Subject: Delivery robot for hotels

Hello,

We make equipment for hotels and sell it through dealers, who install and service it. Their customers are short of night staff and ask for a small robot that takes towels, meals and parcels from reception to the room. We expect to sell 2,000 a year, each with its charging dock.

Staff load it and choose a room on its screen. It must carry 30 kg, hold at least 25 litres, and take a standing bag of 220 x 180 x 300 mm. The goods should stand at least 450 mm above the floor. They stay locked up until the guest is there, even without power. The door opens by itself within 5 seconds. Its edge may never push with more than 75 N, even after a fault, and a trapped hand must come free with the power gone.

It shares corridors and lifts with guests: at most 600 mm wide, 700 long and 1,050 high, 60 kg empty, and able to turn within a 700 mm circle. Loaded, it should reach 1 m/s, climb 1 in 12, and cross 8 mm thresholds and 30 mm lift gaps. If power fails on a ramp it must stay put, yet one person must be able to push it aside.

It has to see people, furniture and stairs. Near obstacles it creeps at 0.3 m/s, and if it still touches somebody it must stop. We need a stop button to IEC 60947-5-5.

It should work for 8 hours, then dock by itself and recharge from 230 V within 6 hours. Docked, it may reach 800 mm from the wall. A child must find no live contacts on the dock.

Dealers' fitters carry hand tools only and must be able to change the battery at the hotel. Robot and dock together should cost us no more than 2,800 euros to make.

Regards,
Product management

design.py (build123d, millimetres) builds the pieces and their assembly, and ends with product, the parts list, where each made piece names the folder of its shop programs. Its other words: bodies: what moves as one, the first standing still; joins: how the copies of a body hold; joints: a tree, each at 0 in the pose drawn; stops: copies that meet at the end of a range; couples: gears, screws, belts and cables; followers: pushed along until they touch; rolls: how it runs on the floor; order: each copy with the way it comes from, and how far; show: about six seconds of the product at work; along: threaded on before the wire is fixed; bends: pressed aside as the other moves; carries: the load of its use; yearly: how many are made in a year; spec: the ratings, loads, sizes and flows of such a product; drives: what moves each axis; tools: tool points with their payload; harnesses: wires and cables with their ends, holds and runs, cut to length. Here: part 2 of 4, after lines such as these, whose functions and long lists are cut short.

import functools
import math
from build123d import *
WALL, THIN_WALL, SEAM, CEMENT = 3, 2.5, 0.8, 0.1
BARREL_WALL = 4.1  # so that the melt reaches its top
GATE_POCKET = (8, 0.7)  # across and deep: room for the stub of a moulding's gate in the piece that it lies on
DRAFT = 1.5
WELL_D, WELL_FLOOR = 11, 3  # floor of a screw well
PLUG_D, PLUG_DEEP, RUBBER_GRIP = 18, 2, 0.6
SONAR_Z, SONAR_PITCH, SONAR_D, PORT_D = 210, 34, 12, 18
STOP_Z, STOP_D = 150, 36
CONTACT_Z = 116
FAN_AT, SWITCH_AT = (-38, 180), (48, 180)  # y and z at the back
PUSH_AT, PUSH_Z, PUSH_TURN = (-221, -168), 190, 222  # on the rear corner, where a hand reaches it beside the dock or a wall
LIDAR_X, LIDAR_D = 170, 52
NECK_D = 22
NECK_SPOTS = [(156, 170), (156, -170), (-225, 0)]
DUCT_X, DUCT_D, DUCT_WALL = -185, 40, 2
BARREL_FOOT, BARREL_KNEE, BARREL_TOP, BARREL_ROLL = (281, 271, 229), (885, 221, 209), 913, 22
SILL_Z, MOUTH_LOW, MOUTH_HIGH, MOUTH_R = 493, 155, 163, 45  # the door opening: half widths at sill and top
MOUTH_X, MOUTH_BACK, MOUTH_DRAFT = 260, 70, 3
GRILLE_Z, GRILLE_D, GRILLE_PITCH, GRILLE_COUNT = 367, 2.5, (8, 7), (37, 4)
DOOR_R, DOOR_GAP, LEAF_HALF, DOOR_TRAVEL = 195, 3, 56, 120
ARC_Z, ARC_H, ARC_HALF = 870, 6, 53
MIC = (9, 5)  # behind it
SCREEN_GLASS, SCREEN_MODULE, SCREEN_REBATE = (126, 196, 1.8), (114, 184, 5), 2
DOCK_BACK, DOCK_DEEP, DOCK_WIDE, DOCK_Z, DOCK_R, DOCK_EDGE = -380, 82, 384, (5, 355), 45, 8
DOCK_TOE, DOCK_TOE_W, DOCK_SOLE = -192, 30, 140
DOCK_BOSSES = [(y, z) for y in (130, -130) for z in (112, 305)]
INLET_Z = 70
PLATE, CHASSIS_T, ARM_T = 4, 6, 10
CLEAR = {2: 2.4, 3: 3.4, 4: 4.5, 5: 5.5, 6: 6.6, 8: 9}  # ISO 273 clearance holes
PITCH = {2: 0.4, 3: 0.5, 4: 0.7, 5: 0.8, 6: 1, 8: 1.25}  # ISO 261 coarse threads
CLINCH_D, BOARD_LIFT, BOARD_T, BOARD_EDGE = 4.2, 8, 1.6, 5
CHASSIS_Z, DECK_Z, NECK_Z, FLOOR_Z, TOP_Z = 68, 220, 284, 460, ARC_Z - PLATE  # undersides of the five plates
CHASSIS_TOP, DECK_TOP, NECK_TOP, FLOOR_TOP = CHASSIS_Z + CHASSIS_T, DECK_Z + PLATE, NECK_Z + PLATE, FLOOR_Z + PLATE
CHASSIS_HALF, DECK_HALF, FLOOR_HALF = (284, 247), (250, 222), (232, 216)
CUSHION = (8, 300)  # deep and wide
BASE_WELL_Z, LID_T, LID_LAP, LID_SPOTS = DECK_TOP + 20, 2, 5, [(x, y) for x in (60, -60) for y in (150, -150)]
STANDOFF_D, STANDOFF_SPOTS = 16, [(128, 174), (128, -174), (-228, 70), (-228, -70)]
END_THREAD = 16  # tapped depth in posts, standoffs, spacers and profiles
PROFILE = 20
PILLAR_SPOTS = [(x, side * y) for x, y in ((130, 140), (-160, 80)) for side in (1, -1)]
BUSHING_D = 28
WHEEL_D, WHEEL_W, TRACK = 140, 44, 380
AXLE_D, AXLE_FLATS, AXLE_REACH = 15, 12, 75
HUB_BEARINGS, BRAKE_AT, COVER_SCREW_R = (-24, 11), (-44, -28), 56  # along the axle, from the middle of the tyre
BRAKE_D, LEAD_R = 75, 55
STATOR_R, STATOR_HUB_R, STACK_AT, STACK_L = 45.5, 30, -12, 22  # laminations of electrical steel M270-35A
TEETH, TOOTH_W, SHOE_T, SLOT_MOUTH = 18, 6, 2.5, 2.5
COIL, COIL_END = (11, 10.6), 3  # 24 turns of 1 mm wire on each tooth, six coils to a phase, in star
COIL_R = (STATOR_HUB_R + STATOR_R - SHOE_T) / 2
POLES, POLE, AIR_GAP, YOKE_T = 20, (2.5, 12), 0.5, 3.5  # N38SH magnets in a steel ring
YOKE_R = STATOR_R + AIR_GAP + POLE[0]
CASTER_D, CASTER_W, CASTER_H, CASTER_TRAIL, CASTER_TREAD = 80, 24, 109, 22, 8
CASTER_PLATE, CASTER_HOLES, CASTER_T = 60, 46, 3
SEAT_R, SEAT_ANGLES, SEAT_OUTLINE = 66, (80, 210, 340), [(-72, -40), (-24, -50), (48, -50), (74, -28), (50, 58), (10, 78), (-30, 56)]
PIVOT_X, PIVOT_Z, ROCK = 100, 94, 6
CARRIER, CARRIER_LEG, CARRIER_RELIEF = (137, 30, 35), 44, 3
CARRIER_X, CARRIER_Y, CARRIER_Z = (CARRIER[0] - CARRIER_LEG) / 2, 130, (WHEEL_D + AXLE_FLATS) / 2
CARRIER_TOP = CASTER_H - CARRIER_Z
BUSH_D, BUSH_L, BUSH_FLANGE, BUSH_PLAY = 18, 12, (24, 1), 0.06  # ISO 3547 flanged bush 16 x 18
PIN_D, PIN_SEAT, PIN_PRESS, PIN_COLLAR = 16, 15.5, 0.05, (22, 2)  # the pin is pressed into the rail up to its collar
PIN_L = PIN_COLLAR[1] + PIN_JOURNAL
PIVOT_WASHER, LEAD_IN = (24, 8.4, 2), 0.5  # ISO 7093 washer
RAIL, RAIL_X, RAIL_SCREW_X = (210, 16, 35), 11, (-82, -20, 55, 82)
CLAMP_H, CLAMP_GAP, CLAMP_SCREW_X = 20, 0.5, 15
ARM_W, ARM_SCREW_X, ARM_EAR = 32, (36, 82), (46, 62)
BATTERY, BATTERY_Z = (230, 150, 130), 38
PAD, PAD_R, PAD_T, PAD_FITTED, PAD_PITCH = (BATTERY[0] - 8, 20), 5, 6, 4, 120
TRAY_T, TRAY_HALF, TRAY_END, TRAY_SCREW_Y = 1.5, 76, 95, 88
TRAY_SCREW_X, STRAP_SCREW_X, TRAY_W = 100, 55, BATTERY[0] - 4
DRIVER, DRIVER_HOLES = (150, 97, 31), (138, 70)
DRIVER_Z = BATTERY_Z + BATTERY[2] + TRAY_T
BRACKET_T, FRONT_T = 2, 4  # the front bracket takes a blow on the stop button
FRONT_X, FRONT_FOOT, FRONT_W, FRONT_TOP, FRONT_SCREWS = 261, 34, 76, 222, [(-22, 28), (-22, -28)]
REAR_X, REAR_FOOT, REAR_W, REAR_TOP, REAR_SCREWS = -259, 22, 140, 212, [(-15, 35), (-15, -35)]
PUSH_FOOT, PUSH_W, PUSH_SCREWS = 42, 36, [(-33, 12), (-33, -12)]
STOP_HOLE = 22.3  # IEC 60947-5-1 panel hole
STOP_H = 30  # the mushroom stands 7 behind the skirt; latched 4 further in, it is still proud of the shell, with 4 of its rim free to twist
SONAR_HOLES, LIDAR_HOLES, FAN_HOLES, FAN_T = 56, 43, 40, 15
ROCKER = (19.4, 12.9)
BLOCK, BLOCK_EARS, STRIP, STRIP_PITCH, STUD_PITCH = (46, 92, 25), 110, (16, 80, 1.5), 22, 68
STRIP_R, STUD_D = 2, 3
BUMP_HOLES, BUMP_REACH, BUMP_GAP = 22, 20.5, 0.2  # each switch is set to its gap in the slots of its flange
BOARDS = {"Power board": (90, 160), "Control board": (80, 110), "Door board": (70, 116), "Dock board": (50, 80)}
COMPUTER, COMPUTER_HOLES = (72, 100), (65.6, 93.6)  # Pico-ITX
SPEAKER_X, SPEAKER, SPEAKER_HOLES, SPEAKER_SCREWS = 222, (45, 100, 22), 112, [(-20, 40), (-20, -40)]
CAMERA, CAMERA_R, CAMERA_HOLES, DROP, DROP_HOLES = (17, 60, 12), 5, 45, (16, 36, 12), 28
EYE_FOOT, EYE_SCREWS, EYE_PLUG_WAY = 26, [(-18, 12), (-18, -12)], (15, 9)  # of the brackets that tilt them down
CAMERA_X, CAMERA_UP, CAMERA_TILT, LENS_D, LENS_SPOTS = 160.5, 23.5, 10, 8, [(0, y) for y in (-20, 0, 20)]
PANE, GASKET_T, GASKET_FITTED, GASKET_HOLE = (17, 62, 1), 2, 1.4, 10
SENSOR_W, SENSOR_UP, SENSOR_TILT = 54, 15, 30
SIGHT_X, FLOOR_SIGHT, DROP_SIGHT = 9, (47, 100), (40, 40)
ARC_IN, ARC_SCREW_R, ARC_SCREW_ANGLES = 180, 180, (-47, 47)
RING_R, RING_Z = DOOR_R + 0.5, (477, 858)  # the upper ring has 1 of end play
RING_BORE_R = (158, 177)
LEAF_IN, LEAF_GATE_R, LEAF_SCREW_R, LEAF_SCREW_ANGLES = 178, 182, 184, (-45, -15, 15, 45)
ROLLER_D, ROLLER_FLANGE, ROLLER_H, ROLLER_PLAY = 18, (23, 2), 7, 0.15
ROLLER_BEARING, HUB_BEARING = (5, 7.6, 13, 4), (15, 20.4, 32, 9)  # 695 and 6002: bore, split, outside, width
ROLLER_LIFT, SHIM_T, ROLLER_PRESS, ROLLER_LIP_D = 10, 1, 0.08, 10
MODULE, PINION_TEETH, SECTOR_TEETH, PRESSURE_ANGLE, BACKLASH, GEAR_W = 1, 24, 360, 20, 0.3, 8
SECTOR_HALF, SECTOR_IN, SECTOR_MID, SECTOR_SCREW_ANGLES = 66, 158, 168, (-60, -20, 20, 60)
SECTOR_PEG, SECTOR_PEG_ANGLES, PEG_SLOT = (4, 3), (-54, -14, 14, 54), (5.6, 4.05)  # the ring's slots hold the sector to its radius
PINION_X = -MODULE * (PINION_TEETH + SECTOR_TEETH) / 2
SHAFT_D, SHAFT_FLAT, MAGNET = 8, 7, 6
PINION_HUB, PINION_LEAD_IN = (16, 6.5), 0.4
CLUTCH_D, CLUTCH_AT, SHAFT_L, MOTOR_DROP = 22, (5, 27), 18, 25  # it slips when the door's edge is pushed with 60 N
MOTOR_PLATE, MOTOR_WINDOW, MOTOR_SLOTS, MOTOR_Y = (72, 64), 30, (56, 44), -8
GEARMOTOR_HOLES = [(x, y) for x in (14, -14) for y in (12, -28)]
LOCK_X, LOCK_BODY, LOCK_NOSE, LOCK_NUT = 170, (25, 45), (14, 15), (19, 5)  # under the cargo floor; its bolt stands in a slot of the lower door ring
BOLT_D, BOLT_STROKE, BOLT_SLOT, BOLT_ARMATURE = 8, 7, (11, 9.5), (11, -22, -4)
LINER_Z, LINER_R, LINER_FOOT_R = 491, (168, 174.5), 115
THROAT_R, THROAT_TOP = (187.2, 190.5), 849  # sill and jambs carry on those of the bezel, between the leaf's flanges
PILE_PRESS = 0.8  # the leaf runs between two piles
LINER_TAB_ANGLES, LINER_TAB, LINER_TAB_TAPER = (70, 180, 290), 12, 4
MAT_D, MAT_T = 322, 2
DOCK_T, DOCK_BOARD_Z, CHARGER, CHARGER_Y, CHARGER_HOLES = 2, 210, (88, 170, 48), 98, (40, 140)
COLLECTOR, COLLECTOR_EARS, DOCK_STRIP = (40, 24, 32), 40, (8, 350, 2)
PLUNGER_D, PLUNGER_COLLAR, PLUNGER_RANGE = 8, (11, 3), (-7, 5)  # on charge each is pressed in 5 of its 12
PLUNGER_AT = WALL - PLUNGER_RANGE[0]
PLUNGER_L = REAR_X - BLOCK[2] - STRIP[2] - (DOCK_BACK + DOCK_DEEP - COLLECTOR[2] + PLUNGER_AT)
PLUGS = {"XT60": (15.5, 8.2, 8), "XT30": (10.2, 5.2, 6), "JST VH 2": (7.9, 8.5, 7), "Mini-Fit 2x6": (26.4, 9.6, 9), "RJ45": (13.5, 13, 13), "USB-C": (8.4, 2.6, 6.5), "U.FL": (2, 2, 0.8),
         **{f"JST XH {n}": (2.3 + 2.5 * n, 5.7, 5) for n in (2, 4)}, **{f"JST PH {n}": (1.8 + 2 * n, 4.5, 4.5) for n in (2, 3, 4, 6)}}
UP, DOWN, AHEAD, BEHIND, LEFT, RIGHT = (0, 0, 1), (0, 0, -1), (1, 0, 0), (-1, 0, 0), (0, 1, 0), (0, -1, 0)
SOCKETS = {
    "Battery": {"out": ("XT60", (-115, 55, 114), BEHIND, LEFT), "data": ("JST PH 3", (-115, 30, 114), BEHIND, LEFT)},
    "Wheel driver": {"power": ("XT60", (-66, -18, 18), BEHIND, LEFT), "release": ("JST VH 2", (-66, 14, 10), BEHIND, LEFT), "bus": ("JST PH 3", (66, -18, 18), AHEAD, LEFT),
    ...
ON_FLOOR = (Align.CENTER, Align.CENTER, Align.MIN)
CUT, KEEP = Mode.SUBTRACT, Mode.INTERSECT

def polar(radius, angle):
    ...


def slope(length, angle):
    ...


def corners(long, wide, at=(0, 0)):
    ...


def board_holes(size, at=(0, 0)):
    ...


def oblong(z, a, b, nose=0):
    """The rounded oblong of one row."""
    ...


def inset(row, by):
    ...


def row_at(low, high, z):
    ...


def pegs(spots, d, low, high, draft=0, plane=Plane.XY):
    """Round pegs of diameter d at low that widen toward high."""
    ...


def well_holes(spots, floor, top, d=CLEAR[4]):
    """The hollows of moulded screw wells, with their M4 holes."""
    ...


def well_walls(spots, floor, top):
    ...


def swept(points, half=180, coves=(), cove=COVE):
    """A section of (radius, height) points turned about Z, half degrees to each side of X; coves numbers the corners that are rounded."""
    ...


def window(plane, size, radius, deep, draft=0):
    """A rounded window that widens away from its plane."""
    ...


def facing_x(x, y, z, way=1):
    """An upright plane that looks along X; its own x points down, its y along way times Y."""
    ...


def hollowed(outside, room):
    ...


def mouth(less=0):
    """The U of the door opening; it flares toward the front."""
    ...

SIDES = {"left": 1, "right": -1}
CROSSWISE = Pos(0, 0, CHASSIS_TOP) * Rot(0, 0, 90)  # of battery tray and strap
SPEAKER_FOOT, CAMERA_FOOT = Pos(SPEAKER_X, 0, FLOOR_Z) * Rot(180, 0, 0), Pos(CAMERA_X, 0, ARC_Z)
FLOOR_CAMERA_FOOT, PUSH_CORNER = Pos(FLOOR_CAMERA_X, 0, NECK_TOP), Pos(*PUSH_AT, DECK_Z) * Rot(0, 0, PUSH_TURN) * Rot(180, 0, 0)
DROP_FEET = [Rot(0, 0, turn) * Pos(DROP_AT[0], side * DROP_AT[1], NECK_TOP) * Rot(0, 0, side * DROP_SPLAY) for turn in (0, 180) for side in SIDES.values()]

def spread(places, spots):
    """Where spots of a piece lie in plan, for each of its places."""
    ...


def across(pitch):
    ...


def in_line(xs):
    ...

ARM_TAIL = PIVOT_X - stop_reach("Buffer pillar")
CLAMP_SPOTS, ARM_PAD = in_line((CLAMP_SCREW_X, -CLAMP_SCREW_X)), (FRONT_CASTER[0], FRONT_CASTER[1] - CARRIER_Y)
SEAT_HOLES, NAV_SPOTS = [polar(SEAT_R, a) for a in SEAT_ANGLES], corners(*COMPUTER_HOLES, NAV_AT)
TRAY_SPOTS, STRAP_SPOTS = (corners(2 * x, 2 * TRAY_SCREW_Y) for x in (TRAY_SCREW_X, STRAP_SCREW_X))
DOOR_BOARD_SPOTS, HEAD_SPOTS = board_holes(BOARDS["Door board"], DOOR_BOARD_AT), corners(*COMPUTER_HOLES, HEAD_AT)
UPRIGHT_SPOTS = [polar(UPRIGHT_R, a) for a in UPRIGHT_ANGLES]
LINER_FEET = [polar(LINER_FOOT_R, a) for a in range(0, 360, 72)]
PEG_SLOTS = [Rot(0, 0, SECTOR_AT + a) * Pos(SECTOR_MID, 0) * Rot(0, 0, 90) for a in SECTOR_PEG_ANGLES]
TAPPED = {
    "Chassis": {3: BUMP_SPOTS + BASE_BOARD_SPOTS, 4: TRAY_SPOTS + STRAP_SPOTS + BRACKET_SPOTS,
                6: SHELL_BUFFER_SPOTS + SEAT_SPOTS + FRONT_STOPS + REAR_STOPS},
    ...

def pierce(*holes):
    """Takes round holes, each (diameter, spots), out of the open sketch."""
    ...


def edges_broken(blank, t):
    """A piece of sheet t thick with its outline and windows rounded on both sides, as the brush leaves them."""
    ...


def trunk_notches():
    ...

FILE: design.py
def make_bumper_cushion():
    """Firm EPDM sponge, 80 kPa at a quarter's squeeze, on the front edge of the chassis; the origin is on that edge."""
    with BuildPart() as cushion:
        with BuildSketch():
            with Locations((CUSHION[0] - CHASSIS_HALF[0], 0)):
                add(oblong(0, *CHASSIS_HALF))
            Rectangle(CHASSIS_HALF[0], CUSHION[1], mode=KEEP)
            with Locations((-CHASSIS_HALF[0], 0)):
                add(oblong(0, *CHASSIS_HALF), mode=CUT)
        extrude(amount=CHASSIS_T)
    return cushion.part


def make_deck():
    with BuildPart() as plate:
        with BuildSketch():
            add(oblong(0, *DECK_HALF))
            pierce((CLEAR[8], STANDOFF_SPOTS + NECK_SPOTS), (BUSHING_D, [(DUCT_X, 0), (LIDAR_X, 0)]),
                   (CLEAR[3], corners(LIDAR_HOLES, LIDAR_HOLES, (LIDAR_X, 0))), *TAPPED["Deck"].items())
        extrude(amount=PLATE)
    return plate.part


def make_base_lid():
    """It closes the top of the base and bears the edges of both shells."""
    with BuildPart() as lid:
        with BuildSketch():
            RectangleRounded(*[2 * (v + LID_LAP) + NECK_D for v in NECK_SPOTS[0]], NECK_D / 2 + LID_LAP)
            pierce((NECK_D + 1, NECK_SPOTS[:2]), (DUCT_D + 2, [(DUCT_X, 0)]), (LIDAR_D + 2, [(LIDAR_X, 0)]), (CLEAR[4], LID_SPOTS))
        extrude(amount=LID_T)
    return lid.part


def make_neck_plate():
    with BuildPart() as plate:
        with BuildSketch():
            add(oblong(0, *inset(row_at(BARREL_FOOT, BARREL_KNEE, NECK_TOP), BARREL_WALL + 0.5)[1:]))
            pierce((CLEAR[8], NECK_SPOTS), (BUSHING_D, [(DUCT_X, 0)]), (CLEAR[5], PILLAR_SPOTS), (CLINCH_D, DOOR_BOARD_SPOTS), *TAPPED["Neck plate"].items())
            for feet, size in (([FLOOR_CAMERA_FOOT], FLOOR_SIGHT), (DROP_FEET, DROP_SIGHT)):
                with Locations(*[foot * Pos(SIGHT_X, 0, -NECK_TOP) for foot in feet]):
                    RectangleRounded(*size, 8, align=(Align.MIN, Align.CENTER), mode=CUT)
        extrude(amount=PLATE)
    return plate.part


def make_cargo_floor():
    with BuildPart() as plate:
        with BuildSketch():
            add(oblong(0, *FLOOR_HALF))
            trunk_notches()
            pierce((CLEAR[5], PILLAR_SPOTS + UPRIGHT_SPOTS), (MOTOR_WINDOW, [(PINION_X, 0)]), (LOCK_NOSE[0] + 0.3, [(LOCK_X, 0)]), *TAPPED["Cargo floor"].items())
            pierce((GATE_POCKET[0], [(0, 0)]))  # under the liner's gate
        extrude(amount=PLATE)
    return plate.part


def make_motor_plate():
    """Motor, clutch and pinion come out downward with it; its slots set the backlash."""
    with BuildPart() as plate:
        with BuildSketch():
            with Locations((0, MOTOR_Y)):
                RectangleRounded(*MOTOR_PLATE, 4)
                with GridLocations(*MOTOR_SLOTS, 2, 2):
                    SlotCenterToCenter(1.5, CLEAR[4], mode=CUT)
            pierce((12.5, [(0, 0)]), (CLEAR[4], GEARMOTOR_HOLES))
        extrude(amount=BRACKET_T)
    return plate.part


def make_top_plate():
    with BuildSketch() as front:  # steps back to the door's circle between the jambs
        with Locations((MOUTH_BACK, 0)):
            Rectangle(MOUTH_X, 2 * MOUTH_HIGH - 8, align=(Align.MIN, Align.CENTER))
        Circle(DOOR_R - 1, mode=CUT)
    with BuildPart() as plate:
        with BuildSketch():
            add(oblong(0, *inset(row_at(BARREL_FOOT, BARREL_KNEE, ARC_Z), BARREL_WALL + 1)[1:]))
            add(front.sketch, mode=CUT)
            trunk_notches()
            for angle in LINER_TAB_ANGLES:
                with Locations(polar(LINER_R[1] - WALL / 2, angle)):
                    Rectangle(WALL + 1.2, LINER_TAB + 1, rotation=angle, mode=CUT)
            pierce((CLEAR[5], UPRIGHT_SPOTS), (CLINCH_D, HEAD_SPOTS), *TAPPED["Top plate"].items())
        extrude(amount=PLATE)
    return plate.part


def blind_thread(m):
    """A tapped hole from z = 0 downward, with its deeper drilling."""
    core, deep = round(m - PITCH[m] + 0.01, 1) / 2, END_THREAD + 4
    return swept([(0, 0), (m / 2, 0), (m / 2, -END_THREAD), (core, -END_THREAD), (core, -deep), (0, -deep - slope(core, 20))])


# Rods tapped at both ends: diameter, length, thread.
RODS = {"Deck standoff": (STANDOFF_D, DECK_Z - CHASSIS_TOP, 8), "Neck spacer": (NECK_D, NECK_Z - DECK_TOP, 8)}
ROD_CHAMFER = 0.5


def rod(d, length, m):
    with BuildPart() as bar:
        Cylinder(d / 2, length, align=ON_FLOOR)
        chamfer(bar.edges().filter_by(GeomType.CIRCLE), ROD_CHAMFER)
        add([end * blind_thread(m) for end in (Pos(0, 0, length), Rot(180, 0, 0))], mode=CUT)
    return bar.part


def make_deck_standoff():
    return rod(*RODS["Deck standoff"])


def make_neck_spacer():
    return rod(*RODS["Neck spacer"])


PROFILES = {"Pillar": FLOOR_Z - NECK_TOP, "Upright": TOP_Z - FLOOR_TOP}
PROFILE_BORE, T_SLOT = 4.2, [(10, 3.1), (8.2, 3.1), (8.2, 5.5), (6.8, 5.5), (4.2, 2.9)]  # 20 x 20 profile, slot 6


def profile_outline():
    side = [(x, -y) for x, y in T_SLOT] + T_SLOT[::-1] + [(PROFILE / 2, PROFILE / 2)]
    return [(c * x - s * y, s * x + c * y) for c, s in ((1, 0), (0, 1), (-1, 0), (0, -1)) for x, y in side]


def profile(length):
    with BuildPart() as bar:
        with BuildSketch():
            Polygon(*profile_outline(), align=None)
            Circle(PROFILE_BORE / 2, mode=CUT)
        extrude(amount=length)
        with Locations((0, 0, END_THREAD / 2), (0, 0, length - END_THREAD / 2)):
            Cylinder(5 / 2, END_THREAD, mode=CUT)
    return bar.part


def make_pillar():
    return profile(PROFILES["Pillar"])


def make_upright():
    return profile(PROFILES["Upright"])


def tube(outside, bore, length):
    with BuildPart() as ring:
        Cylinder(outside / 2, length, align=ON_FLOOR)
        Hole(bore / 2)
    return ring.part


def make_cable_duct():
    return tube(DUCT_D, DUCT_D - 2 * DUCT_WALL, NECK_Z - DECK_TOP - 0.4)


# ---------------------------------------------------------------- bent sheet
def hat(end, leg, foot, crown, t):
    """The middle line of a hat section, from the inside of its legs and the undersides of feet and crown."""
    half = [(leg + t / 2, crown + t / 2), (leg + t / 2, foot + t / 2), (end, foot + t / 2)]
    return [(-x, z) for x, z in half[::-1]] + half


def angle(foot, high, t=BRACKET_T, lean=0):
    """The middle line of an angle whose outer faces meet in the Y axis; its foot lies behind, and its leg may lean forward."""
    tip = Vector(-t / 2, high).rotate(Axis.Z, -lean)
    return [(-foot, t / 2), (-slope(t / 2, 45 - lean / 2), t / 2), (tip.X, tip.Y)]


# Middle line in XZ, thickness and width; each inner bend radius is one thickness.
FOLDS = {
    "Battery tray": (hat(TRAY_END, TRAY_HALF, -CHASSIS_T - TRAY_T, BATTERY_Z - PAD_FITTED - TRAY_T - CHASSIS_TOP, TRAY_T), TRAY_T, TRAY_W),
    "Battery strap": (hat(TRAY_END, TRAY_HALF, 0, DRIVER_Z - TRAY_T - CHASSIS_TOP, TRAY_T), TRAY_T, TRAY_W),
    "Front bracket": (angle(FRONT_FOOT, FRONT_TOP - CHASSIS_TOP, FRONT_T), FRONT_T, FRONT_W),
    "Rear bracket": (angle(REAR_FOOT, REAR_TOP - CHASSIS_TOP), BRACKET_T, REAR_W),
    "Switch bracket": (angle(PUSH_FOOT, DECK_Z - PUSH_Z + PUSH_W / 2), BRACKET_T, PUSH_W),
    "Speaker bracket": (angle(30, FLOOR_Z - GRILLE_Z + SPEAKER[0] / 2), BRACKET_T, SPEAKER_HOLES + 14),
    "Camera bracket": (angle(EYE_FOOT, CAMERA_UP + CAMERA[0] / 2, lean=CAMERA_TILT), BRACKET_T, CAMERA[1]),
    "Sensor bracket": (angle(EYE_FOOT, SENSOR_UP + CAMERA[0] / 2, lean=SENSOR_TILT), BRACKET_T, SENSOR_W),
    "Dock frame": (angle(DOCK_TOE - DOCK_BACK + DOCK_T, DOCK_Z[1], DOCK_T), DOCK_T, DOCK_WIDE),
}


def folded(line, t, width, corner=3):
    """A strip bent along a middle line, and round corners at its ends."""
    points = [Vector(p) for p in line]
    lefts = [Vector(0, 0, 1).cross(b - a).normalized() * t / 2 for a, b in zip(points, points[1:])]
    mitres = [lefts[0], *((a + b) / (1 + a.dot(b) / a.dot(a)) for a, b in zip(lefts, lefts[1:])), lefts[-1]]
    with BuildPart() as strip:
        with BuildSketch(Plane.XZ) as section:
            Polygon(*[p - m for p, m in zip(points, mitres)], *[p + m for p, m in zip(points, mitres)][::-1], align=None)
            for p, m, a, b in zip(points[1:], mitres[1:], lefts, lefts[1:]):
                inward = m * math.copysign(1, a.cross(b).Z)
                fillet(section.vertices().sort_by_distance(p + inward)[0], t)
                fillet(section.vertices().sort_by_distance(p - inward)[0], 2 * t)
        extrude(amount=width / 2, both=True)
        fillet(strip.edges().filter_by(GeomType.LINE).filter_by(lambda e: abs(e.length - t) < 1e-3), corner)
    return strip.part


def upright_face(foot_z):
    """The outer face of an angle, with the product's y and z as its coordinates."""
    return Plane((0, 0, -foot_z), x_dir=LEFT, z_dir=AHEAD)


def pierced_fold(name, *holes, corner=3):
    """A bent strip with holes in its level faces."""
    with BuildPart() as strip:
        add(folded(*FOLDS[name], corner))
        with BuildSketch():
            for d, spots in holes:
                with Locations(*spots):
                    Circle(d / 2)
        extrude(amount=DECK_Z, both=True, mode=CUT)
    return strip.part


def tray_blank():
    return pierced_fold("Battery tray", (CLEAR[4], spread([CROSSWISE], TRAY_SPOTS)))


def make_battery_tray():
    return edges_broken(tray_blank(), TRAY_T)


def make_battery_strap():
    return pierced_fold("Battery strap", (CLEAR[4], spread([CROSSWISE], STRAP_SPOTS)), (4, corners(*DRIVER_HOLES[::-1])))


def make_front_bracket():
    with BuildPart() as bracket:
        add(pierced_fold("Front bracket", (CLEAR[4], FRONT_SCREWS)))
        with BuildSketch(upright_face(CHASSIS_TOP)):
            with Locations((0, STOP_Z)):
                Circle(STOP_HOLE / 2)
            with Locations((0, SONAR_Z)):
                RectangleRounded(16, 10, 2)
                with GridLocations(SONAR_HOLES, 0, 2, 1):
                    Circle(2)  # with play, to centre the probes in their ports
        extrude(amount=-FRONT_T, mode=CUT)
    return bracket.part


def make_rear_bracket():
    with BuildPart() as bracket:
        add(pierced_fold("Rear bracket", (CLEAR[4], REAR_SCREWS)))
        with BuildSketch(upright_face(CHASSIS_TOP)):
            with Locations((0, CONTACT_Z)):
                RectangleRounded(BLOCK[1] - 10, BLOCK[0] - 8, 4)
                with GridLocations(BLOCK_EARS, 0, 2, 1):
                    Circle(5.4 / 2)  # M4 clinch nut
            with Locations((-FAN_AT[0], FAN_AT[1])):
                for k in range(-2, 3):
                    with Locations((0, 8 * k)):
                        SlotOverall(46 - 4.5 * k * k, 5.5)
                with GridLocations(FAN_HOLES, FAN_HOLES, 2, 2):
                    Circle(CLEAR[3] / 2)
            with Locations((-SWITCH_AT[0], SWITCH_AT[1])):
                Rectangle(*ROCKER)
        extrude(amount=-BRACKET_T, mode=CUT)
    return bracket.part


def leg(up, lean=0):
    """A place on the outer face of an angle's leg."""
    return Rot(0, lean, 0) * facing_x(0, 0, up).location


def screwed_bracket(name, screws, seat, pitches, d, plug_way=None):
    with BuildPart() as bracket:
        add(pierced_fold(name, (CLEAR[3], screws)))
        with BuildSketch(Plane(seat)):
            with Locations(*[spot for pitch in pitches for spot in across(pitch)]):
                Circle(d / 2)
            if plug_way:
                RectangleRounded(*plug_way[::-1], 2)
        extrude(amount=-BRACKET_T, mode=CUT)
    return bracket.part


CAMERA_SEAT, SENSOR_SEAT = leg(CAMERA_UP, CAMERA_TILT), leg(SENSOR_UP, SENSOR_TILT)
PANE_FACE = CAMERA_FOOT * CAMERA_SEAT * Pos(0, 0, CAMERA[2] + GASKET_FITTED + PANE[2])


def make_switch_bracket():
    with BuildPart() as bracket:
        add(pierced_fold("Switch bracket", (CLEAR[3], PUSH_SCREWS)))
        with BuildSketch(Plane(leg(DECK_Z - PUSH_Z))):
            Rectangle(*ROCKER)
        extrude(amount=-BRACKET_T, mode=CUT)
    return bracket.part


def make_speaker_bracket():
    return screwed_bracket("Speaker bracket", SPEAKER_SCREWS, leg(FLOOR_Z - GRILLE_Z), [SPEAKER_HOLES], CLINCH_D)


def make_camera_bracket():
    return screwed_bracket("Camera bracket", EYE_SCREWS, CAMERA_SEAT, [CAMERA_HOLES], CLEAR[3], EYE_PLUG_WAY)


def make_sensor_bracket():
    return screwed_bracket("Sensor bracket", EYE_SCREWS, SENSOR_SEAT, [CAMERA_HOLES, DROP_HOLES], CLEAR[3], EYE_PLUG_WAY)


DOCK_HEAD_SPOTS = [(y, CONTACT_Z) for _, y in across(COLLECTOR_EARS)]
DOCK_BOARD_SPOTS = board_holes(BOARDS["Dock board"][::-1], (0, DOCK_BOARD_Z))
CHARGER_SPOTS = corners(*CHARGER_HOLES[::-1], (CHARGER_Y, INLET_Z))


def dock_frame_blank():
    """Back plate and foot; the casters run in between its two toes."""
    with BuildPart() as frame:
        add(folded(*FOLDS["Dock frame"], DOCK_EDGE))
        with BuildSketch():
            with Locations((-DOCK_SOLE, 0)):
                RectangleRounded(DOCK_WIDE, DOCK_WIDE - 2 * DOCK_TOE_W, 20, align=(Align.MAX, Align.CENTER))
        extrude(amount=DOCK_T, mode=CUT)
        with BuildSketch(upright_face(0)):
            for d, spots in ((CLEAR[4], DOCK_BOSSES + DOCK_HEAD_SPOTS + CHARGER_SPOTS), (CLINCH_D, DOCK_BOARD_SPOTS)):
                with Locations(*[(-y, z) for y, z in spots]):
                    Circle(d / 2)
        extrude(amount=-DOCK_T, mode=CUT)
    return frame.part


def make_dock_frame():
    return edges_broken(dock_frame_blank(), DOCK_T)


# ---------------------------------------------------------------- suspension
def pivot_bore(d, wide, z):
    """A bore across the open part, with a lead-in at each end."""
    with Locations(*[Plane((PIVOT_X, side * wide / 2, z), z_dir=(0, side, 0)) for side in SIDES.values()]):
        CounterSinkHole(d / 2, d / 2 + LEAD_IN, counter_sink_angle=90)


def make_side_rail():
    """It stiffens the chassis beside the battery and holds the rocker's pin."""
    with BuildPart() as rail:
        block(RAIL, (RAIL_X, 0, 0))
        pivot_bore(PIN_D, RAIL[1], PIVOT_Z - CHASSIS_TOP)
        add([Pos(x, 0) * Rot(180, 0, 0) * blind_thread(6) for x in RAIL_SCREW_X], mode=CUT)
    return rail.part


def make_pivot_pin():
    """The origin is on the face of the collar that meets the rail."""
    with BuildPart() as pin:
        disc(PIN_D + PIN_PRESS, -PIN_SEAT, 0)
        disc(PIN_COLLAR[0], 0, PIN_COLLAR[1])
        disc(PIN_D, PIN_COLLAR[1], PIN_L)
        rims = pin.edges().filter_by(GeomType.CIRCLE).sort_by(Axis.Z)
        chamfer([rims[0], rims[-1]], LEAD_IN)
        add(Pos(0, 0, PIN_L) * blind_thread(8), mode=CUT)
    return pin.part


def make_wheel_carrier():
    """The origin is the middle of the axle's seat."""
    with BuildPart() as carrier:
        block((*CARRIER[:2], CARRIER_TOP), (CARRIER_X, 0, 0))
        block((*CARRIER[:2], CARRIER_RELIEF), (CARRIER_X + CARRIER_LEG, 0, 0), CUT)  # room to swing over the chassis
        pivot_bore(BUSH_D, CARRIER[1], PIVOT_Z - CARRIER_Z)
        add([Pos(spot) * Rot(180, 0, 0) * blind_thread(6) for spot in CLAMP_SPOTS], mode=CUT)
        add([Pos(x, 0, CARRIER_TOP) * blind_thread(8) for x in ARM_SCREW_X], mode=CUT)
    return carrier.part


CLAMP_SLOT = (AXLE_D + 0.1, AXLE_FLATS - CLAMP_GAP)  # shallower than the flats, so that the screws squeeze the axle


def make_axle_clamp():
    with BuildPart() as clamp:
        Box(CARRIER_LEG, CARRIER[1], CLAMP_H, align=(Align.CENTER, Align.CENTER, Align.MAX))
        Box(CLAMP_SLOT[0], CARRIER[1], 2 * CLAMP_SLOT[1], mode=CUT)
        with GridLocations(2 * CLAMP_SCREW_X, 0, 2, 1):
            Hole(CLEAR[6] / 2)
    return clamp.part


def make_rocker_arm():
    with BuildPart() as arm:
        with BuildSketch() as plan:
            with Locations((ARM_TAIL, 0)):
                Rectangle(ARM_PAD[0] - ARM_TAIL, ARM_W, align=(Align.MIN, Align.CENTER))
            with Locations(ARM_PAD):
                pad = Rectangle(CASTER_PLATE + 2, CASTER_PLATE + 2)
            with Locations((ARM_PAD[0] - pad.width / 2, 0)):  # reaches over the front buffer
                Rectangle(*ARM_EAR, align=Align.MIN)
            fillet(plan.vertices(), 5)
            pierce((CLEAR[8], in_line(ARM_SCREW_X)), *TAPPED["Rocker arm"].items())
        extrude(amount=ARM_T)
    return arm.part


def make_caster_seat():
    with BuildPart() as seat:
        with BuildSketch() as plan:
            Polygon(*SEAT_OUTLINE, align=None)
            fillet(plan.vertices(), 8)
            pierce((CLEAR[6], SEAT_HOLES), *TAPPED["Caster seat"].items())
        extrude(amount=ARM_T)
    return seat.part


def make_battery_pad():
    return window(Plane.XY, PAD, PAD_R, PAD_T)


# ---------------------------------------------------------------- door drive and bay
def door_ring(name, bore, slots=(), holes=()):
    with BuildPart() as ring:
        with BuildSketch():
            Circle(RING_R)
            pierce((2 * bore, [(0, 0)]), *holes, *TAPPED[name].items())
            for size, places in slots:
                with Locations(*places):
                    SlotOverall(*size, mode=CUT)
        extrude(amount=PLATE)
    return ring.part


def make_lower_door_ring():
    return door_ring("Lower door ring", RING_BORE_R[0], [(PEG_SLOT, PEG_SLOTS), (BOLT_SLOT, [Pos(LOCK_X, 0) * Rot(0, 0, 90)])],
                     [(GATE_POCKET[0], [(LEAF_GATE_R, 0)])])  # under the leaf's gate


def make_upper_door_ring():
    return door_ring("Upper door ring", RING_BORE_R[1])


def make_door_roller():
    seat, wide, (flange, lip) = (ROLLER_BEARING[2] - ROLLER_PRESS) / 2, ROLLER_BEARING[3], ROLLER_FLANGE
    return swept([(seat + 0.3, 0), (flange / 2, 0), (flange / 2, lip), (ROLLER_D / 2, lip), (ROLLER_D / 2, ROLLER_H),
                  (ROLLER_LIP_D / 2, ROLLER_H), (ROLLER_LIP_D / 2, wide), (seat, wide), (seat, 0.3)])


def teeth_lines(count, middles):
    """Involute teeth at the given angles, each from the middle of one gap to the next."""
    pitch, pressure = MODULE * count / 2, math.radians(PRESSURE_ANGLE)
    base, root, tip = pitch * math.cos(pressure), pitch - 1.25 * MODULE, pitch + MODULE

    def half(r):
        lean = math.acos(base / r)
        return math.degrees((math.pi * MODULE - BACKLASH) / 4 / pitch + math.tan(pressure) - pressure - math.tan(lean) + lean)

    flank = [(r, half(r)) for r in (max(base, root), pitch, tip)]
    with BuildLine() as tooth:
        for side in (1, -1):
            Line(polar(root, side * 180 / count), polar(root, side * flank[0][1]))
            if base > root:
                Line(polar(root, side * flank[0][1]), polar(base, side * flank[0][1]))
            ThreePointArc(*[polar(r, side * a) for r, a in flank])
        Line(polar(tip, flank[2][1]), polar(tip, -flank[2][1]))
    return [edge.rotate(Axis.Z, a) for a in middles for edge in tooth.edges()]


def sector_forms():
    step, root, web = 360 / SECTOR_TEETH, MODULE * (SECTOR_TEETH / 2 - 1.25), GEAR_W - WALL
    with BuildPart() as outside:
        with BuildSketch():
            with BuildLine():
                add(teeth_lines(SECTOR_TEETH, [(k + 0.5) * step - SECTOR_HALF for k in range(round(2 * SECTOR_HALF / step))]))
                CenterArc((0, 0), SECTOR_IN, -SECTOR_HALF, 2 * SECTOR_HALF)
                for end in (SECTOR_HALF, -SECTOR_HALF):
                    Line(polar(SECTOR_IN, end), polar(root, end))
            make_face()
        extrude(amount=GEAR_W, dir=UP)
        add(pegs([polar(SECTOR_MID, a) for a in SECTOR_PEG_ANGLES], SECTOR_PEG[0], GEAR_W, GEAR_W + SECTOR_PEG[1]))
        chamfer(outside.edges().group_by(Axis.Z)[-1], LEAD_IN)
        add(pegs([(SECTOR_MID, 0)], MAGNET + 0.2, GEAR_W - MAGNET - 0.1, GEAR_W, 0.5), mode=CUT)  # the ring shuts the magnet in
    with BuildPart() as room:
        add(swept([(SECTOR_IN + 2.3, -1), (root - 2.8, -1), (root - 3, web), (SECTOR_IN + 2.5, web)], SECTOR_HALF - 1, (2, 3)))
        add(pegs([(SECTOR_MID, 0)], MAGNET + 4, 0.3, GEAR_W, 1), mode=CUT)
        add(pegs([polar(SECTOR_MID, a) for a in SECTOR_SCREW_ANGLES], 4, 0, GEAR_W))  # with play for its shrinkage
    return outside.part, room.part


def make_gear_sector():
    return hollowed(*sector_forms())

def make_pinion():
    hub_d, hub_l = PINION_HUB
    with BuildPart() as pinion:
        with BuildSketch():
            make_face(teeth_lines(PINION_TEETH, [k * 360 / PINION_TEETH for k in range(PINION_TEETH)]))
        extrude(amount=GEAR_W, dir=UP)
        disc(hub_d, -hub_l, 0)
        with Locations(Plane.XY.offset(-hub_l).rotated((180, 0, 0))):
            CounterSinkHole(SHAFT_D / 2, SHAFT_D / 2 + PINION_LEAD_IN, counter_sink_angle=90)
        add(pegs([(0, 0)], 4, 0, hub_d / 2, plane=facing_x(0, 0, -hub_l / 2)), mode=CUT)  # for the set screw on the shaft's flat
    return pinion.part


def throat_reach():
    """The cone that the edges of the liner's sill and jambs lie on."""
    return swept([(0, LINER_Z), (THROAT_R[0], LINER_Z), (THROAT_R[1], THROAT_TOP), (0, THROAT_TOP)])


def liner_forms():
    rim, floor = TOP_Z - 2, LINER_Z + WALL
    with BuildPart() as tub:
        with Locations((0, 0, LINER_Z)):
            Cone(*LINER_R, ARC_Z - 1 - LINER_Z, align=ON_FLOOR)
        fillet(tub.edges().group_by(Axis.Z)[0], 2 * WALL)
    with BuildPart() as outside:
        add(mouth(CEMENT))
        add(throat_reach(), mode=KEEP)
        add([tub.part, *well_walls(LINER_FEET + [(0, 0)], FLOOR_TOP, floor)])
    with BuildPart() as room:
        add(swept([(0, floor), (LINER_R[0] - WALL, floor), (LINER_R[1] - WALL, ARC_Z), (0, ARC_Z)], coves=[1], cove=WALL))
        add(well_holes(LINER_FEET, FLOOR_TOP, floor + 1) + pegs([(0, 0)], WELL_D, FLOOR_TOP + WALL, floor + 1, 1))
        with BuildSketch(Plane.XY.offset(rim)):  # leaves three tabs that stand in the top plate
            Circle(LINER_R[1] + 5)
            for turn in LINER_TAB_ANGLES:
                with Locations(polar(LINER_R[1], turn)):
                    Rectangle(14, LINER_TAB, rotation=turn, mode=CUT)
        extrude(amount=ARC_Z - rim, taper=-LINER_TAB_TAPER)
    return outside.part, room.part


def liner_opening():
    with BuildPart() as opening:
        add(mouth(-WALL))  # over the jambs, where the leaf's flange passes
        split(bisect_by=Plane.XY.offset(THROAT_TOP))
        add(mouth(CEMENT + WALL))
    return opening.part


def make_liner():
    with BuildPart() as liner:
        add(hollowed(*liner_forms()))
        add(liner_opening(), mode=CUT)
    return liner.part


def pile(reach, less):
    """A strip of pile on the edge of a sill and its jambs."""
    with BuildPart() as strip:
        add(mouth(CEMENT))
        add(mouth(CEMENT + WALL), mode=CUT)
        add(reach, mode=KEEP)
        add(less, mode=CUT)
    return strip.part


def drum(radius, top):
    return pegs([(0, 0)], 2 * radius, LINER_Z, top)


def make_pile_strip():
    return pile(drum(DOOR_R + DOOR_GAP, THROAT_TOP), drum(DOOR_R - PILE_PRESS, ARC_Z))


def make_sill_pile():
    return pile(drum(DOOR_R - WALL + PILE_PRESS, SILL_Z + MOUTH_R), throat_reach())


def make_mat():
    with BuildPart() as mat:
        Cylinder(MAT_D / 2, MAT_T, align=ON_FLOOR)
    return mat.part


def block_forms():
    with BuildPart() as outside:
        add(window(Plane.XY, BLOCK[:2], 5, BLOCK[2], -DRAFT))
        add(window(Plane.XY, (24, BLOCK_EARS + 14), 6, WALL, -DRAFT))
    with BuildPart() as room:
        add(window(Plane.XY, [size - 2 * THIN_WALL for size in BLOCK[:2]], 2.5, BLOCK[2] - THIN_WALL, -DRAFT))
        add(pegs(corners(STRIP_PITCH, STUD_PITCH), CLEAR[3], 0, BLOCK[2]) + pegs(across(BLOCK_EARS), CLEAR[4], 0, WALL))
    return outside.part, room.part


def make_contact_block():
    return hollowed(*block_forms())


def make_contact_strip():
    with BuildPart() as strip:
        with BuildSketch():
            RectangleRounded(*STRIP[:2], STRIP_R)
            pierce((STUD_D, across(STUD_PITCH)))
        extrude(amount=STRIP[2])
    return strip.part


# ---------------------------------------------------------------- bought units
def block(size, at=(0, 0, 0), mode=Mode.ADD):
    """A box that stands on a point of the open part."""
    with Locations(at):
        Box(*size, align=ON_FLOOR, mode=mode)


def disc(d, low, high, at=(0, 0), mode=Mode.ADD):
    with Locations((*at, low)):
        Cylinder(d / 2, high - low, align=ON_FLOOR, mode=mode)


def sockets(unit):
    """Puts a unit's sockets on the open part."""
    for plug, at, out, row in SOCKETS[unit].values():
        wide, high, deep = PLUGS[plug]
        with Locations(Plane(at, x_dir=row, z_dir=-Vector(out))):
            Box(wide + 2.4, high + 2.4, deep + 2.5, align=ON_FLOOR)
            if plug != "U.FL":
                Box(wide + 0.4, high + 0.4, deep, align=ON_FLOOR, mode=CUT)
                with Locations((0, 0, 1)):
                    Box(wide - 3, 0.7, deep, align=ON_FLOOR)  # the row of contacts


def make_hub_axle():
    with BuildPart() as axle:
        disc(AXLE_D, -AXLE_REACH, HUB_BEARINGS[1] + HUB_BEARING[3])
        chamfer(axle.edges().filter_by(GeomType.CIRCLE), 0.5)
        disc(19, HUB_BEARINGS[0] + HUB_BEARING[3], HUB_BEARINGS[1])
        for side in (1, -1):
            block((AXLE_D, 4, CARRIER[1] + 2), (0, side * (AXLE_FLATS / 2 + 2), -AXLE_REACH), CUT)
        disc(8, -AXLE_REACH, -10, mode=CUT)  # the way of the leads
    return axle.part


def make_hub_stator():
    with BuildPart() as stator:
        with BuildSketch(Plane.XY.offset(STACK_AT)):
            Circle(STATOR_R)
            Circle(STATOR_R - SHOE_T, mode=CUT)
            with PolarLocations(STATOR_R - SHOE_T / 2, TEETH, 180 / TEETH):
                Rectangle(2 * SHOE_T, SLOT_MOUTH, mode=CUT)
            with PolarLocations(COIL_R, TEETH):
                Rectangle(STATOR_R - STATOR_HUB_R, TOOTH_W)
            Circle(STATOR_HUB_R)
            pierce((19, [(0, 0)]), (10, [polar(19, a) for a in range(0, 360, 60)]))
        extrude(amount=STACK_L)
    return stator.part


def make_hub_winding():
    top = STACK_AT + STACK_L + COIL_END
    with BuildPart() as winding:
        with Locations((0, 0, STACK_AT + STACK_L / 2)):
            with PolarLocations(COIL_R, TEETH):
                Box(*COIL, STACK_L + 2 * COIL_END)
                Box(COIL[0], TOOTH_W, STACK_L, mode=CUT)
        add(swept([(36, top - 1), (39, top - 1), (39, top + 1.5), (36, top + 1.5)]))
    return winding.part


def make_hub_encoder():
    """The sensor board behind the stator: encoder chip and three Hall sensors."""
    face = STACK_AT - 1.2
    with BuildPart() as board:
        add(swept([(21.5, face), (STATOR_HUB_R, face), (STATOR_HUB_R, STACK_AT), (21.5, STACK_AT)]))
        with Locations((0, 0, face - 0.5)):
            with PolarLocations(26, 4):
                Box(4, 4, 1)
    return board.part


COVER_SPOTS = [polar(COVER_SCREW_R, a) for a in range(0, 360, 60)]


def make_hub_rotor():
    with BuildPart() as rotor:
        add(swept([(0, 21), (13, 21), (13, 20), (16, 20), (16, 11), (20, 11), (22, 18), (52, 18), (52, -19), (61, -19), (61, 22), (26, 22), (22, 24), (0, 24)]))
        add(pegs(COVER_SPOTS, 4, -19, -10), mode=CUT)
    return rotor.part


def make_hub_magnets():
    with BuildPart() as ring:
        with BuildSketch(Plane.XY.offset(STACK_AT)):
            Circle(YOKE_R + YOKE_T)
            Circle(YOKE_R, mode=CUT)
            with PolarLocations(YOKE_R, POLES):
                Rectangle(2 * POLE[0], POLE[1])
        extrude(amount=STACK_L)
    return ring.part


def make_hub_cover():
    with BuildPart() as cover:
        add(swept([(13, -25.5), (20, -25.5), (24, -22), (61, -22), (61, -19), (52, -19), (52, -17), (49, -17), (49, -19), (20, -19), (20, -15), (16, -15), (16, -24), (13, -24)]))
        add(pegs(COVER_SPOTS, CLEAR[4], -22, -19), mode=CUT)
    return cover.part


def make_hub_brake():
    """Magnet, springs and armature in one can, with the outlet of the leads."""
    with BuildPart() as brake:
        disc(BRAKE_D, *BRAKE_AT)
        chamfer(brake.edges().group_by(Axis.Z)[0], 1)
        with BuildSketch(Plane.XY.offset(BRAKE_AT[0] + 2)):
            SlotCenterPoint((0, -BRAKE_D / 2), (0, -LEAD_R), 12)
        extrude(amount=12)
        disc(AXLE_D, *BRAKE_AT, mode=CUT)
    return brake.part


def make_hub_brake_disc():
    face = BRAKE_AT[1] + 0.2  # released
    return swept([(13, face), (BRAKE_D / 2 - 2, face), (BRAKE_D / 2 - 2, -25.5), (13, -25.5)])


def make_tyre():
    with BuildPart() as tyre:
        Cylinder(WHEEL_D / 2, WHEEL_W)
        fillet(tyre.edges().filter_by(GeomType.CIRCLE), 7)
        Hole(61)
    return tyre.part


def make_caster_plate():
    with BuildPart() as plate:
        with BuildSketch():
            RectangleRounded(CASTER_PLATE, CASTER_PLATE, 6)
            pierce((CLEAR[5], corners(CASTER_HOLES, CASTER_HOLES)))
        extrude(amount=-CASTER_T)
        add(swept([(0, -1), (21, -1), (21, -10), (6, -10), (6, -13.1), (11, -13.1), (11, -17), (0, -17)]))
    return plate.part


def make_caster_fork():
    axle = (-CASTER_TRAIL, CASTER_D / 2 - CASTER_H)
    with BuildPart() as fork:
        with BuildSketch(Plane.XZ) as cheek:
            Polygon((18, -10), (-18, -10), (axle[0] - 13, axle[1] - 9), (axle[0] + 7, axle[1] - 9), (18, -26), align=None)
            fillet(cheek.vertices().group_by(Axis.Y)[0], 7)
        extrude(amount=CASTER_W / 2 + 3, both=True)
        block((CASTER_H, CASTER_W + 0.2, CASTER_H), (0, 0, -13 - CASTER_H), CUT)
        disc(48, -13, -10)
        disc(12.1, -13, -10, mode=CUT)
        with Locations((axle[0], 0, axle[1])):
            Cylinder(4, CASTER_W + 10, rotation=(90, 0, 0))
    return fork.part


def make_caster_wheel():
    with BuildPart() as wheel:
        Cylinder(CASTER_D / 2 - CASTER_TREAD, CASTER_W - 2)
        Cylinder(11, CASTER_W)
        Hole(4.05)
    return wheel.part


def make_caster_tread():
    with BuildPart() as tread:
        Cylinder(CASTER_D / 2, CASTER_W - 2)
        fillet(tread.edges().filter_by(GeomType.CIRCLE), 6)
        Hole(CASTER_D / 2 - CASTER_TREAD)
    return tread.part


def make_battery():
    with BuildPart() as pack:
        block(BATTERY)
        fillet(pack.edges(), 4)
        sockets("Battery")
    return pack.part


def make_wheel_driver():
    with BuildPart() as driver:
        block((*DRIVER[:2], 3))
        block((DRIVER[0] - 26, *DRIVER[1:]))
        add(pegs(corners(*DRIVER_HOLES), CLEAR[4], 0, 3), mode=CUT)
        sockets("Wheel driver")
    return driver.part


def computer(name):
    with BuildPart() as unit:
        add(window(Plane.XY, COMPUTER, 3, BOARD_T))
        add(pegs(corners(*COMPUTER_HOLES), 3.2, 0, BOARD_T), mode=CUT)
        block((40, 44, 5), (0, 0, BOARD_T))
        for k in range(-4, 5):
            block((40, 1.5, 15), (0, 5 * k, BOARD_T))
        sockets(name)
    return unit.part


def make_touchscreen():
    with BuildPart() as screen:
        add(window(Plane.XY, SCREEN_GLASS[:2], 2, SCREEN_GLASS[2]))
        block(SCREEN_MODULE, (0, 0, -SCREEN_MODULE[2]))
        block((50, 88, 8), (0, 0, -13))
        sockets("Touchscreen")
    return screen.part


def make_lidar():
    with BuildPart() as lidar:
        add(window(Plane.XY, (56, 56), 6, 24))
        disc(LIDAR_D, 24, 53)
        fillet(lidar.edges().group_by(Axis.Z)[-1], 3)
        add(pegs(corners(LIDAR_HOLES, LIDAR_HOLES), 3, 0, 6), mode=CUT)
        sockets("Lidar")
    return lidar.part


def make_depth_camera():
    with BuildPart() as camera:
        add(window(Plane.XY, CAMERA[:2], CAMERA_R, CAMERA[2]))
        add(pegs(LENS_SPOTS, LENS_D, CAMERA[2] - 1, CAMERA[2]) + pegs(across(CAMERA_HOLES), 3, 0, 6), mode=CUT)
        sockets("Depth camera")
    return camera.part


def make_sonar():
    with BuildPart() as sonar:
        add(window(Plane.XY, (20, SONAR_HOLES + 10), 3, 7))
        add(pegs(across(SONAR_PITCH), SONAR_D, 7, 18.5))
        add(pegs(across(SONAR_HOLES), 3, 0, 6), mode=CUT)
        sockets("Sonar")
    return sonar.part


def make_stop_button():
    with BuildPart() as button:
        with BuildSketch(Plane.XZ):
            with BuildLine():
                crown, rim = (0, STOP_H), (STOP_D / 2, STOP_H - 1.5)
                Polyline(crown, (0, -32), (10, -32), (10, -12), (11, -12), (11, 0), (14.5, 0), (14.5, 8), (8, 8), (8, 15), (STOP_D / 2, 17), rim)
                TangentArc(crown, rim, tangent=(1, 0))
            make_face()
        revolve(axis=Axis.Z)
        sockets("Stop button")
    return button.part


def make_drop_sensor():
    with BuildPart() as sensor:
        add(window(Plane.XY, DROP[:2], 4, DROP[2]))
        add(pegs(across(12), 9, DROP[2] - 1, DROP[2]) + pegs(across(DROP_HOLES), 3, 0, 6), mode=CUT)
        sockets("Drop sensor")
    return sensor.part


def make_bumper_switch():
    with BuildPart() as switch:
        with BuildSketch():
            RectangleRounded(12, BUMP_HOLES + 9, 3)
            with Locations(*across(BUMP_HOLES)):
                SlotCenterToCenter(3, CLEAR[3], mode=CUT)
        extrude(amount=2)
        block((18, 12, 8))
        block((BUMP_REACH, 5, 3), (BUMP_REACH / 2, 0, 1))
        sockets("Bumper switch")
    return switch.part


def make_fan():
    with BuildPart() as fan:
        with BuildSketch():
            RectangleRounded(50, 50, 4)
            pierce((47, [(0, 0)]), (3, corners(FAN_HOLES, FAN_HOLES)))
        extrude(amount=FAN_T)
        disc(22, 1, FAN_T)
        block((48, 3, 2), (0, 0, FAN_T - 2))
        with Locations((0, 0, 7)):
            with PolarLocations(16, 7):
                Box(12, 11, 1, rotation=(40, 0, 0))
    return fan.part


def make_fan_guard():
    with BuildPart() as guard:
        with BuildSketch():
            RectangleRounded(50, 50, 4)
            for radius in (23, 16, 9):
                Circle(radius, mode=CUT)
                Circle(radius - 5.5)
            for turn in (45, -45):
                Rectangle(48, 1.5, rotation=turn)
            pierce((CLEAR[3], corners(FAN_HOLES, FAN_HOLES)))
        extrude(amount=1)
    return guard.part


def make_power_switch():
    with BuildPart() as switch:
        block((21, 15, 2))
        block((ROCKER[0] - 3.6, ROCKER[1] - 0.1, 11), (0, 0, -11))
        with BuildSketch(Plane.XZ) as arms:  # they snap behind the bracket
            edge, catch = ROCKER[0] / 2 - 0.05, -BRACKET_T - 0.05
            Polygon((edge - 0.8, 0), (edge - 0.8, -9), (edge - 0.2, -9), (edge + 0.5, catch), (edge, catch), (edge, 0), align=None)
            mirror(arms.sketch, Plane.YZ)
        extrude(amount=4, both=True)
        for x in (3.5, -3.5):
            block((0.8, 4.8, 6.1), (x, 0, -17.1))
        with BuildSketch(Plane.XZ):
            Polygon((-8.3, 2), (8.3, 2), (8.3, 5), (-8.3, 3), align=None)
        extrude(amount=5, both=True)
    return switch.part


def make_speaker():
    with BuildPart() as speaker:
        add(window(Plane.XY, SPEAKER[:2], 5, SPEAKER[2]))
        add(window(Plane.XY, (12, SPEAKER_HOLES + 10), 4, 3))
        add(pegs(across(SPEAKER_HOLES), CLEAR[3], 0, 3) + pegs(across(46), 16, SPEAKER[2] - 5, SPEAKER[2], 65), mode=CUT)
    return speaker.part


def make_microphone():
    """The capsule in its rubber holder; the origin is on its face."""
    with BuildPart() as holder:
        disc(MIC[0], -MIC[1], 0)
        chamfer(holder.edges().group_by(Axis.Z)[0], LEAD_IN)
    return holder.part


def make_door_motor():
    with BuildPart() as motor:
        add(window(Plane((0, -9, -32)), (40, 58), 4, 32))
        with Locations((0, -72, -16)):
            Cylinder(15.5, 70, rotation=(90, 0, 0))
        disc(12, 0, 3)
        disc(SHAFT_D + 0.05, -20, 3, mode=CUT)
        add(pegs(GEARMOTOR_HOLES, 4, -8, 0), mode=CUT)
        sockets("Door motor")
    return motor.part


def flatted_shaft(low, high):
    """A motor's shaft on the open part."""
    disc(SHAFT_D - 0.03, low, high)
    block((SHAFT_D, SHAFT_D, 14), (SHAFT_FLAT, 0, high - 14), CUT)


def make_door_motor_shaft():
    with BuildPart() as shaft:
        flatted_shaft(-20, SHAFT_L)
    return shaft.part


CLUTCH_SCREW_AT = (PINION_HUB[0] / 2, 0, CLUTCH_AT[0] + 5)


def make_slip_clutch():
    with BuildPart() as clutch:
        disc(CLUTCH_D, *CLUTCH_AT)
        chamfer(clutch.edges().filter_by(GeomType.CIRCLE), LEAD_IN)
        flatted_shaft(CLUTCH_AT[1], SHAFT_L + MOTOR_DROP)
        disc(SHAFT_D, 0, SHAFT_L, mode=CUT)
        add(pegs([(0, 0)], 4, 0, CLUTCH_D / 2, plane=facing_x(0, *CLUTCH_SCREW_AT[1:])), mode=CUT)
    return clutch.part


PINION_Z = RING_Z[0] - GEAR_W - 1


def hexagon(flats, low, high, mode=Mode.ADD):
    with BuildSketch(Plane.XY.offset(low)) as section:
        RegularPolygon(flats / 2, 6, major_radius=False)
    extrude(section.sketch, high - low, mode=mode)


def make_end_switch():
    with BuildPart() as switch:
        disc(8, -20, 8)
        hexagon(13, -4, 0)
    return switch.part


def make_door_lock():
    """Coil, spring and guide in one can; the origin is on the shoulder under its threaded nose."""
    d, low, high = BOLT_ARMATURE
    with BuildPart() as lock:
        disc(LOCK_BODY[0], -LOCK_BODY[1], 0)
        disc(LOCK_NOSE[0], 0, LOCK_NOSE[1])
        chamfer(lock.edges().group_by(Axis.Z)[-1], LEAD_IN)
        disc(d + 0.1, low - BOLT_STROKE, high, mode=CUT)
        disc(BOLT_D + 0.1, high, LOCK_NOSE[1], mode=CUT)
    return lock.part


def make_door_bolt():
    with BuildPart() as bolt:
        disc(*BOLT_ARMATURE)
        disc(BOLT_D, BOLT_ARMATURE[2], LOCK_NOSE[1] + BOLT_STROKE)
        chamfer(bolt.edges().group_by(Axis.Z)[-1], 1)
    return bolt.part


def make_charger():
    with BuildPart() as charger:
        block(CHARGER, (8, 0, 0))  # further down than up, clear of the housing's pillars
        fillet(charger.edges().filter_by(Axis.Y), 4)
        block((25.4, 17, 17.4), (0, CHARGER[1] / 2 - 8.5, 9.3), CUT)  # IEC 60320 C14 inlet
        for x, z in ((-7, 14), (0, 18), (7, 14)):
            block((2, 15, 4), (x, CHARGER[1] / 2 - 9.5, z))
        add(pegs(corners(*CHARGER_HOLES), 4, 0, 8), mode=CUT)
        sockets("Charger")
    return charger.part


PLUNGER_SPOTS = in_line((STRIP_PITCH / 2, -STRIP_PITCH / 2))


def make_collector():
    with BuildPart() as body:
        add(window(Plane.XY, COLLECTOR[:2], 3, COLLECTOR[2]))
        add(window(Plane.XY, (14, COLLECTOR_EARS + 12), 4, WALL))
        sockets("Collector")
        add(pegs(across(COLLECTOR_EARS), CLEAR[4], 0, WALL) + pegs(PLUNGER_SPOTS, PLUNGER_D + 0.1, WALL, COLLECTOR[2]), mode=CUT)
        add(pegs(PLUNGER_SPOTS, PLUNGER_COLLAR[0] + 0.1, WALL, PLUNGER_AT + PLUNGER_COLLAR[1] + PLUNGER_RANGE[1]), mode=CUT)
    return body.part


def make_collector_plunger():
    with BuildPart() as plunger:
        disc(PLUNGER_D, 0, PLUNGER_L)
        fillet(plunger.edges().group_by(Axis.Z)[-1], 3)
        disc(PLUNGER_COLLAR[0], 0, PLUNGER_COLLAR[1])
    return plunger.part


def make_light_strip():
    return swept([(ARC_IN - 4.5, 0), (ARC_IN - 0.5, 0), (ARC_IN - 0.5, 2.5), (ARC_IN - 4.5, 2.5)], 43)


def bare_board(name):
    with BuildPart() as board:
        with BuildSketch():
            Rectangle(*BOARDS[name])
            pierce((3.2, board_holes(BOARDS[name])))
        extrude(amount=BOARD_T)
    return board.part


def make_power_board():
    return bare_board("Power board")


def make_control_board():
    return bare_board("Control board")


def make_door_board():
    return bare_board("Door board")


def make_dock_board():
    return bare_board("Dock board")


# ---------------------------------------------------------------- standard parts
HEADS = {"Cap": {3: (5.5, 3, 2.5), 4: (7, 4, 3), 5: (8.5, 5, 4), 6: (10, 6, 5), 8: (13, 8, 6)},
         "Button": {3: (5.7, 1.65, 2), 4: (7.6, 2.2, 2.5), 5: (9.5, 2.75, 3)}}  # across, high, key


def make_screw(kind, m, length):
    wide, high, key = HEADS[kind][m]
    crown = [(wide / 2, 0.9 * high), (0.45 * wide, high)] if kind == "Cap" else [(wide / 2, 0.15 * high), (0.45 * wide, 0.4 * high), (0.22 * wide, high)]
    with BuildPart() as screw:
        add(swept([(0, -length), (0.38 * m, -length), (m / 2, 0.12 * m - length), (m / 2, 0), (wide / 2, 0), *crown, (0, high)]))
        hexagon(key, 0.45 * high, high, CUT)
    return screw.part


SEMS_WASHER, SEMS_L = (9, 0.8), 8


def make_sems_screw(m):
    """A button screw with its captive washer; the origin is under the washer."""
    with BuildPart() as screw:
        add(Pos(0, 0, SEMS_WASHER[1]) * make_screw("Button", m, SEMS_L))
        disc(SEMS_WASHER[0], 0, SEMS_WASHER[1])
    return screw.part


def make_nut(m, flats, high):
    with BuildPart() as nut:
        hexagon(flats, 0, high)
        Hole(m / 2)
    return nut.part


def make_hex_pillar(m, flats, length, stud):
    """Tapped at the top, with a threaded stud below z = 0."""
    with BuildPart() as pillar:
        hexagon(flats, 0, length)
        disc(m, -stud, 0)
        disc(m, max(2, length - 2 * m), length, mode=CUT)
    return pillar.part


def make_clinch_nut(m, shank, body, high):
    return swept([(m / 2, -0.9), (shank / 2, -0.9), (shank / 2, 0), (body / 2, 0), (body / 2, high), (m / 2, high)])


def make_pivot_bush():
    bore, seat, (flange, t) = (PIN_D + BUSH_PLAY) / 2, BUSH_D / 2 + 0.04, BUSH_FLANGE
    return swept([(bore, -t), (flange / 2, -t), (flange / 2, 0), (seat, 0), (seat, BUSH_L - t), (bore, BUSH_L - t)])


def make_lock_nut():
    with BuildPart() as nut:
        add(make_nut(4, 7, 3.2))
        add(swept([(2, 3.2), (3.3, 3.2), (2.8, 5), (2, 5)]))
    return nut.part


def make_set_screw():
    with BuildPart() as screw:
        disc(4, -5, 0)
        chamfer(screw.edges().group_by(Axis.Z)[0], 0.45)
        hexagon(2, -2, 0, CUT)
    return screw.part


def make_shoulder_screw():
    """5 x 6 shoulder, M4; the origin is on the shoulder's end."""
    with BuildPart() as screw:
        add(swept([(0, -4), (2, -4), (2, 0), (2.49, 0), (2.49, 6), (4, 6), (4, 10), (0, 10)]))
        hexagon(2.5, 7.5, 10, CUT)
    return screw.part


def make_rubber_mount(d, length, m):
    with BuildPart() as mount:
        disc(d, 0, length)
        for low in (0, length - m - 3):
            disc(m, low, low + m + 3, mode=CUT)
    return mount.part


def make_buffer(d, high, m):
    return swept([(0, -m), (m / 2, -m), (m / 2, 0), (d / 2, 0), (d / 2, high), (0, high)])


def make_grommet():
    r = BUSHING_D / 2
    return swept([(r - 2, -PLATE - 2), (r, -PLATE - 2), (r + 1.5, -PLATE), (r, -PLATE), (r, 0), (r + 3.6, 0), (r + 3.6, 2), (r - 1, 2), (r - 2, 1)])


def make_well_plug():
    r = (PLUG_D + RUBBER_GRIP) / 2
    return swept([(0, 0), (r - 0.4, 0), (r, 0.4), (r, PLUG_DEEP), (r - 2, PLUG_DEEP + 0.5), (0, PLUG_DEEP + 0.5)])


def make_tie_mount():
    with BuildPart() as mount:
        block((13, 13, 1))
        block((8, 5, 4))
        block((4, 5, 1.6), (0, 0, 1), CUT)
    return mount.part


def slab(*size):
    with BuildPart() as part:
        block(size)
    return part.part


# ---------------------------------------------------------------- where the copies go, in the order of assembly
# Screws that clamp metal get medium thread locker, which is not listed
# Mouldings are clamped by sems screws with a dry nylon patch and no locker: M3 at 0.25 N m and M4 at 0.4 N m, about 10 MPa under the washer.
PLACES, BODIES, JOINS, JOINTS, MOUNTS = {}, {"frame": []}, [], [], {}
FLIP = Rot(180, 0, 0)
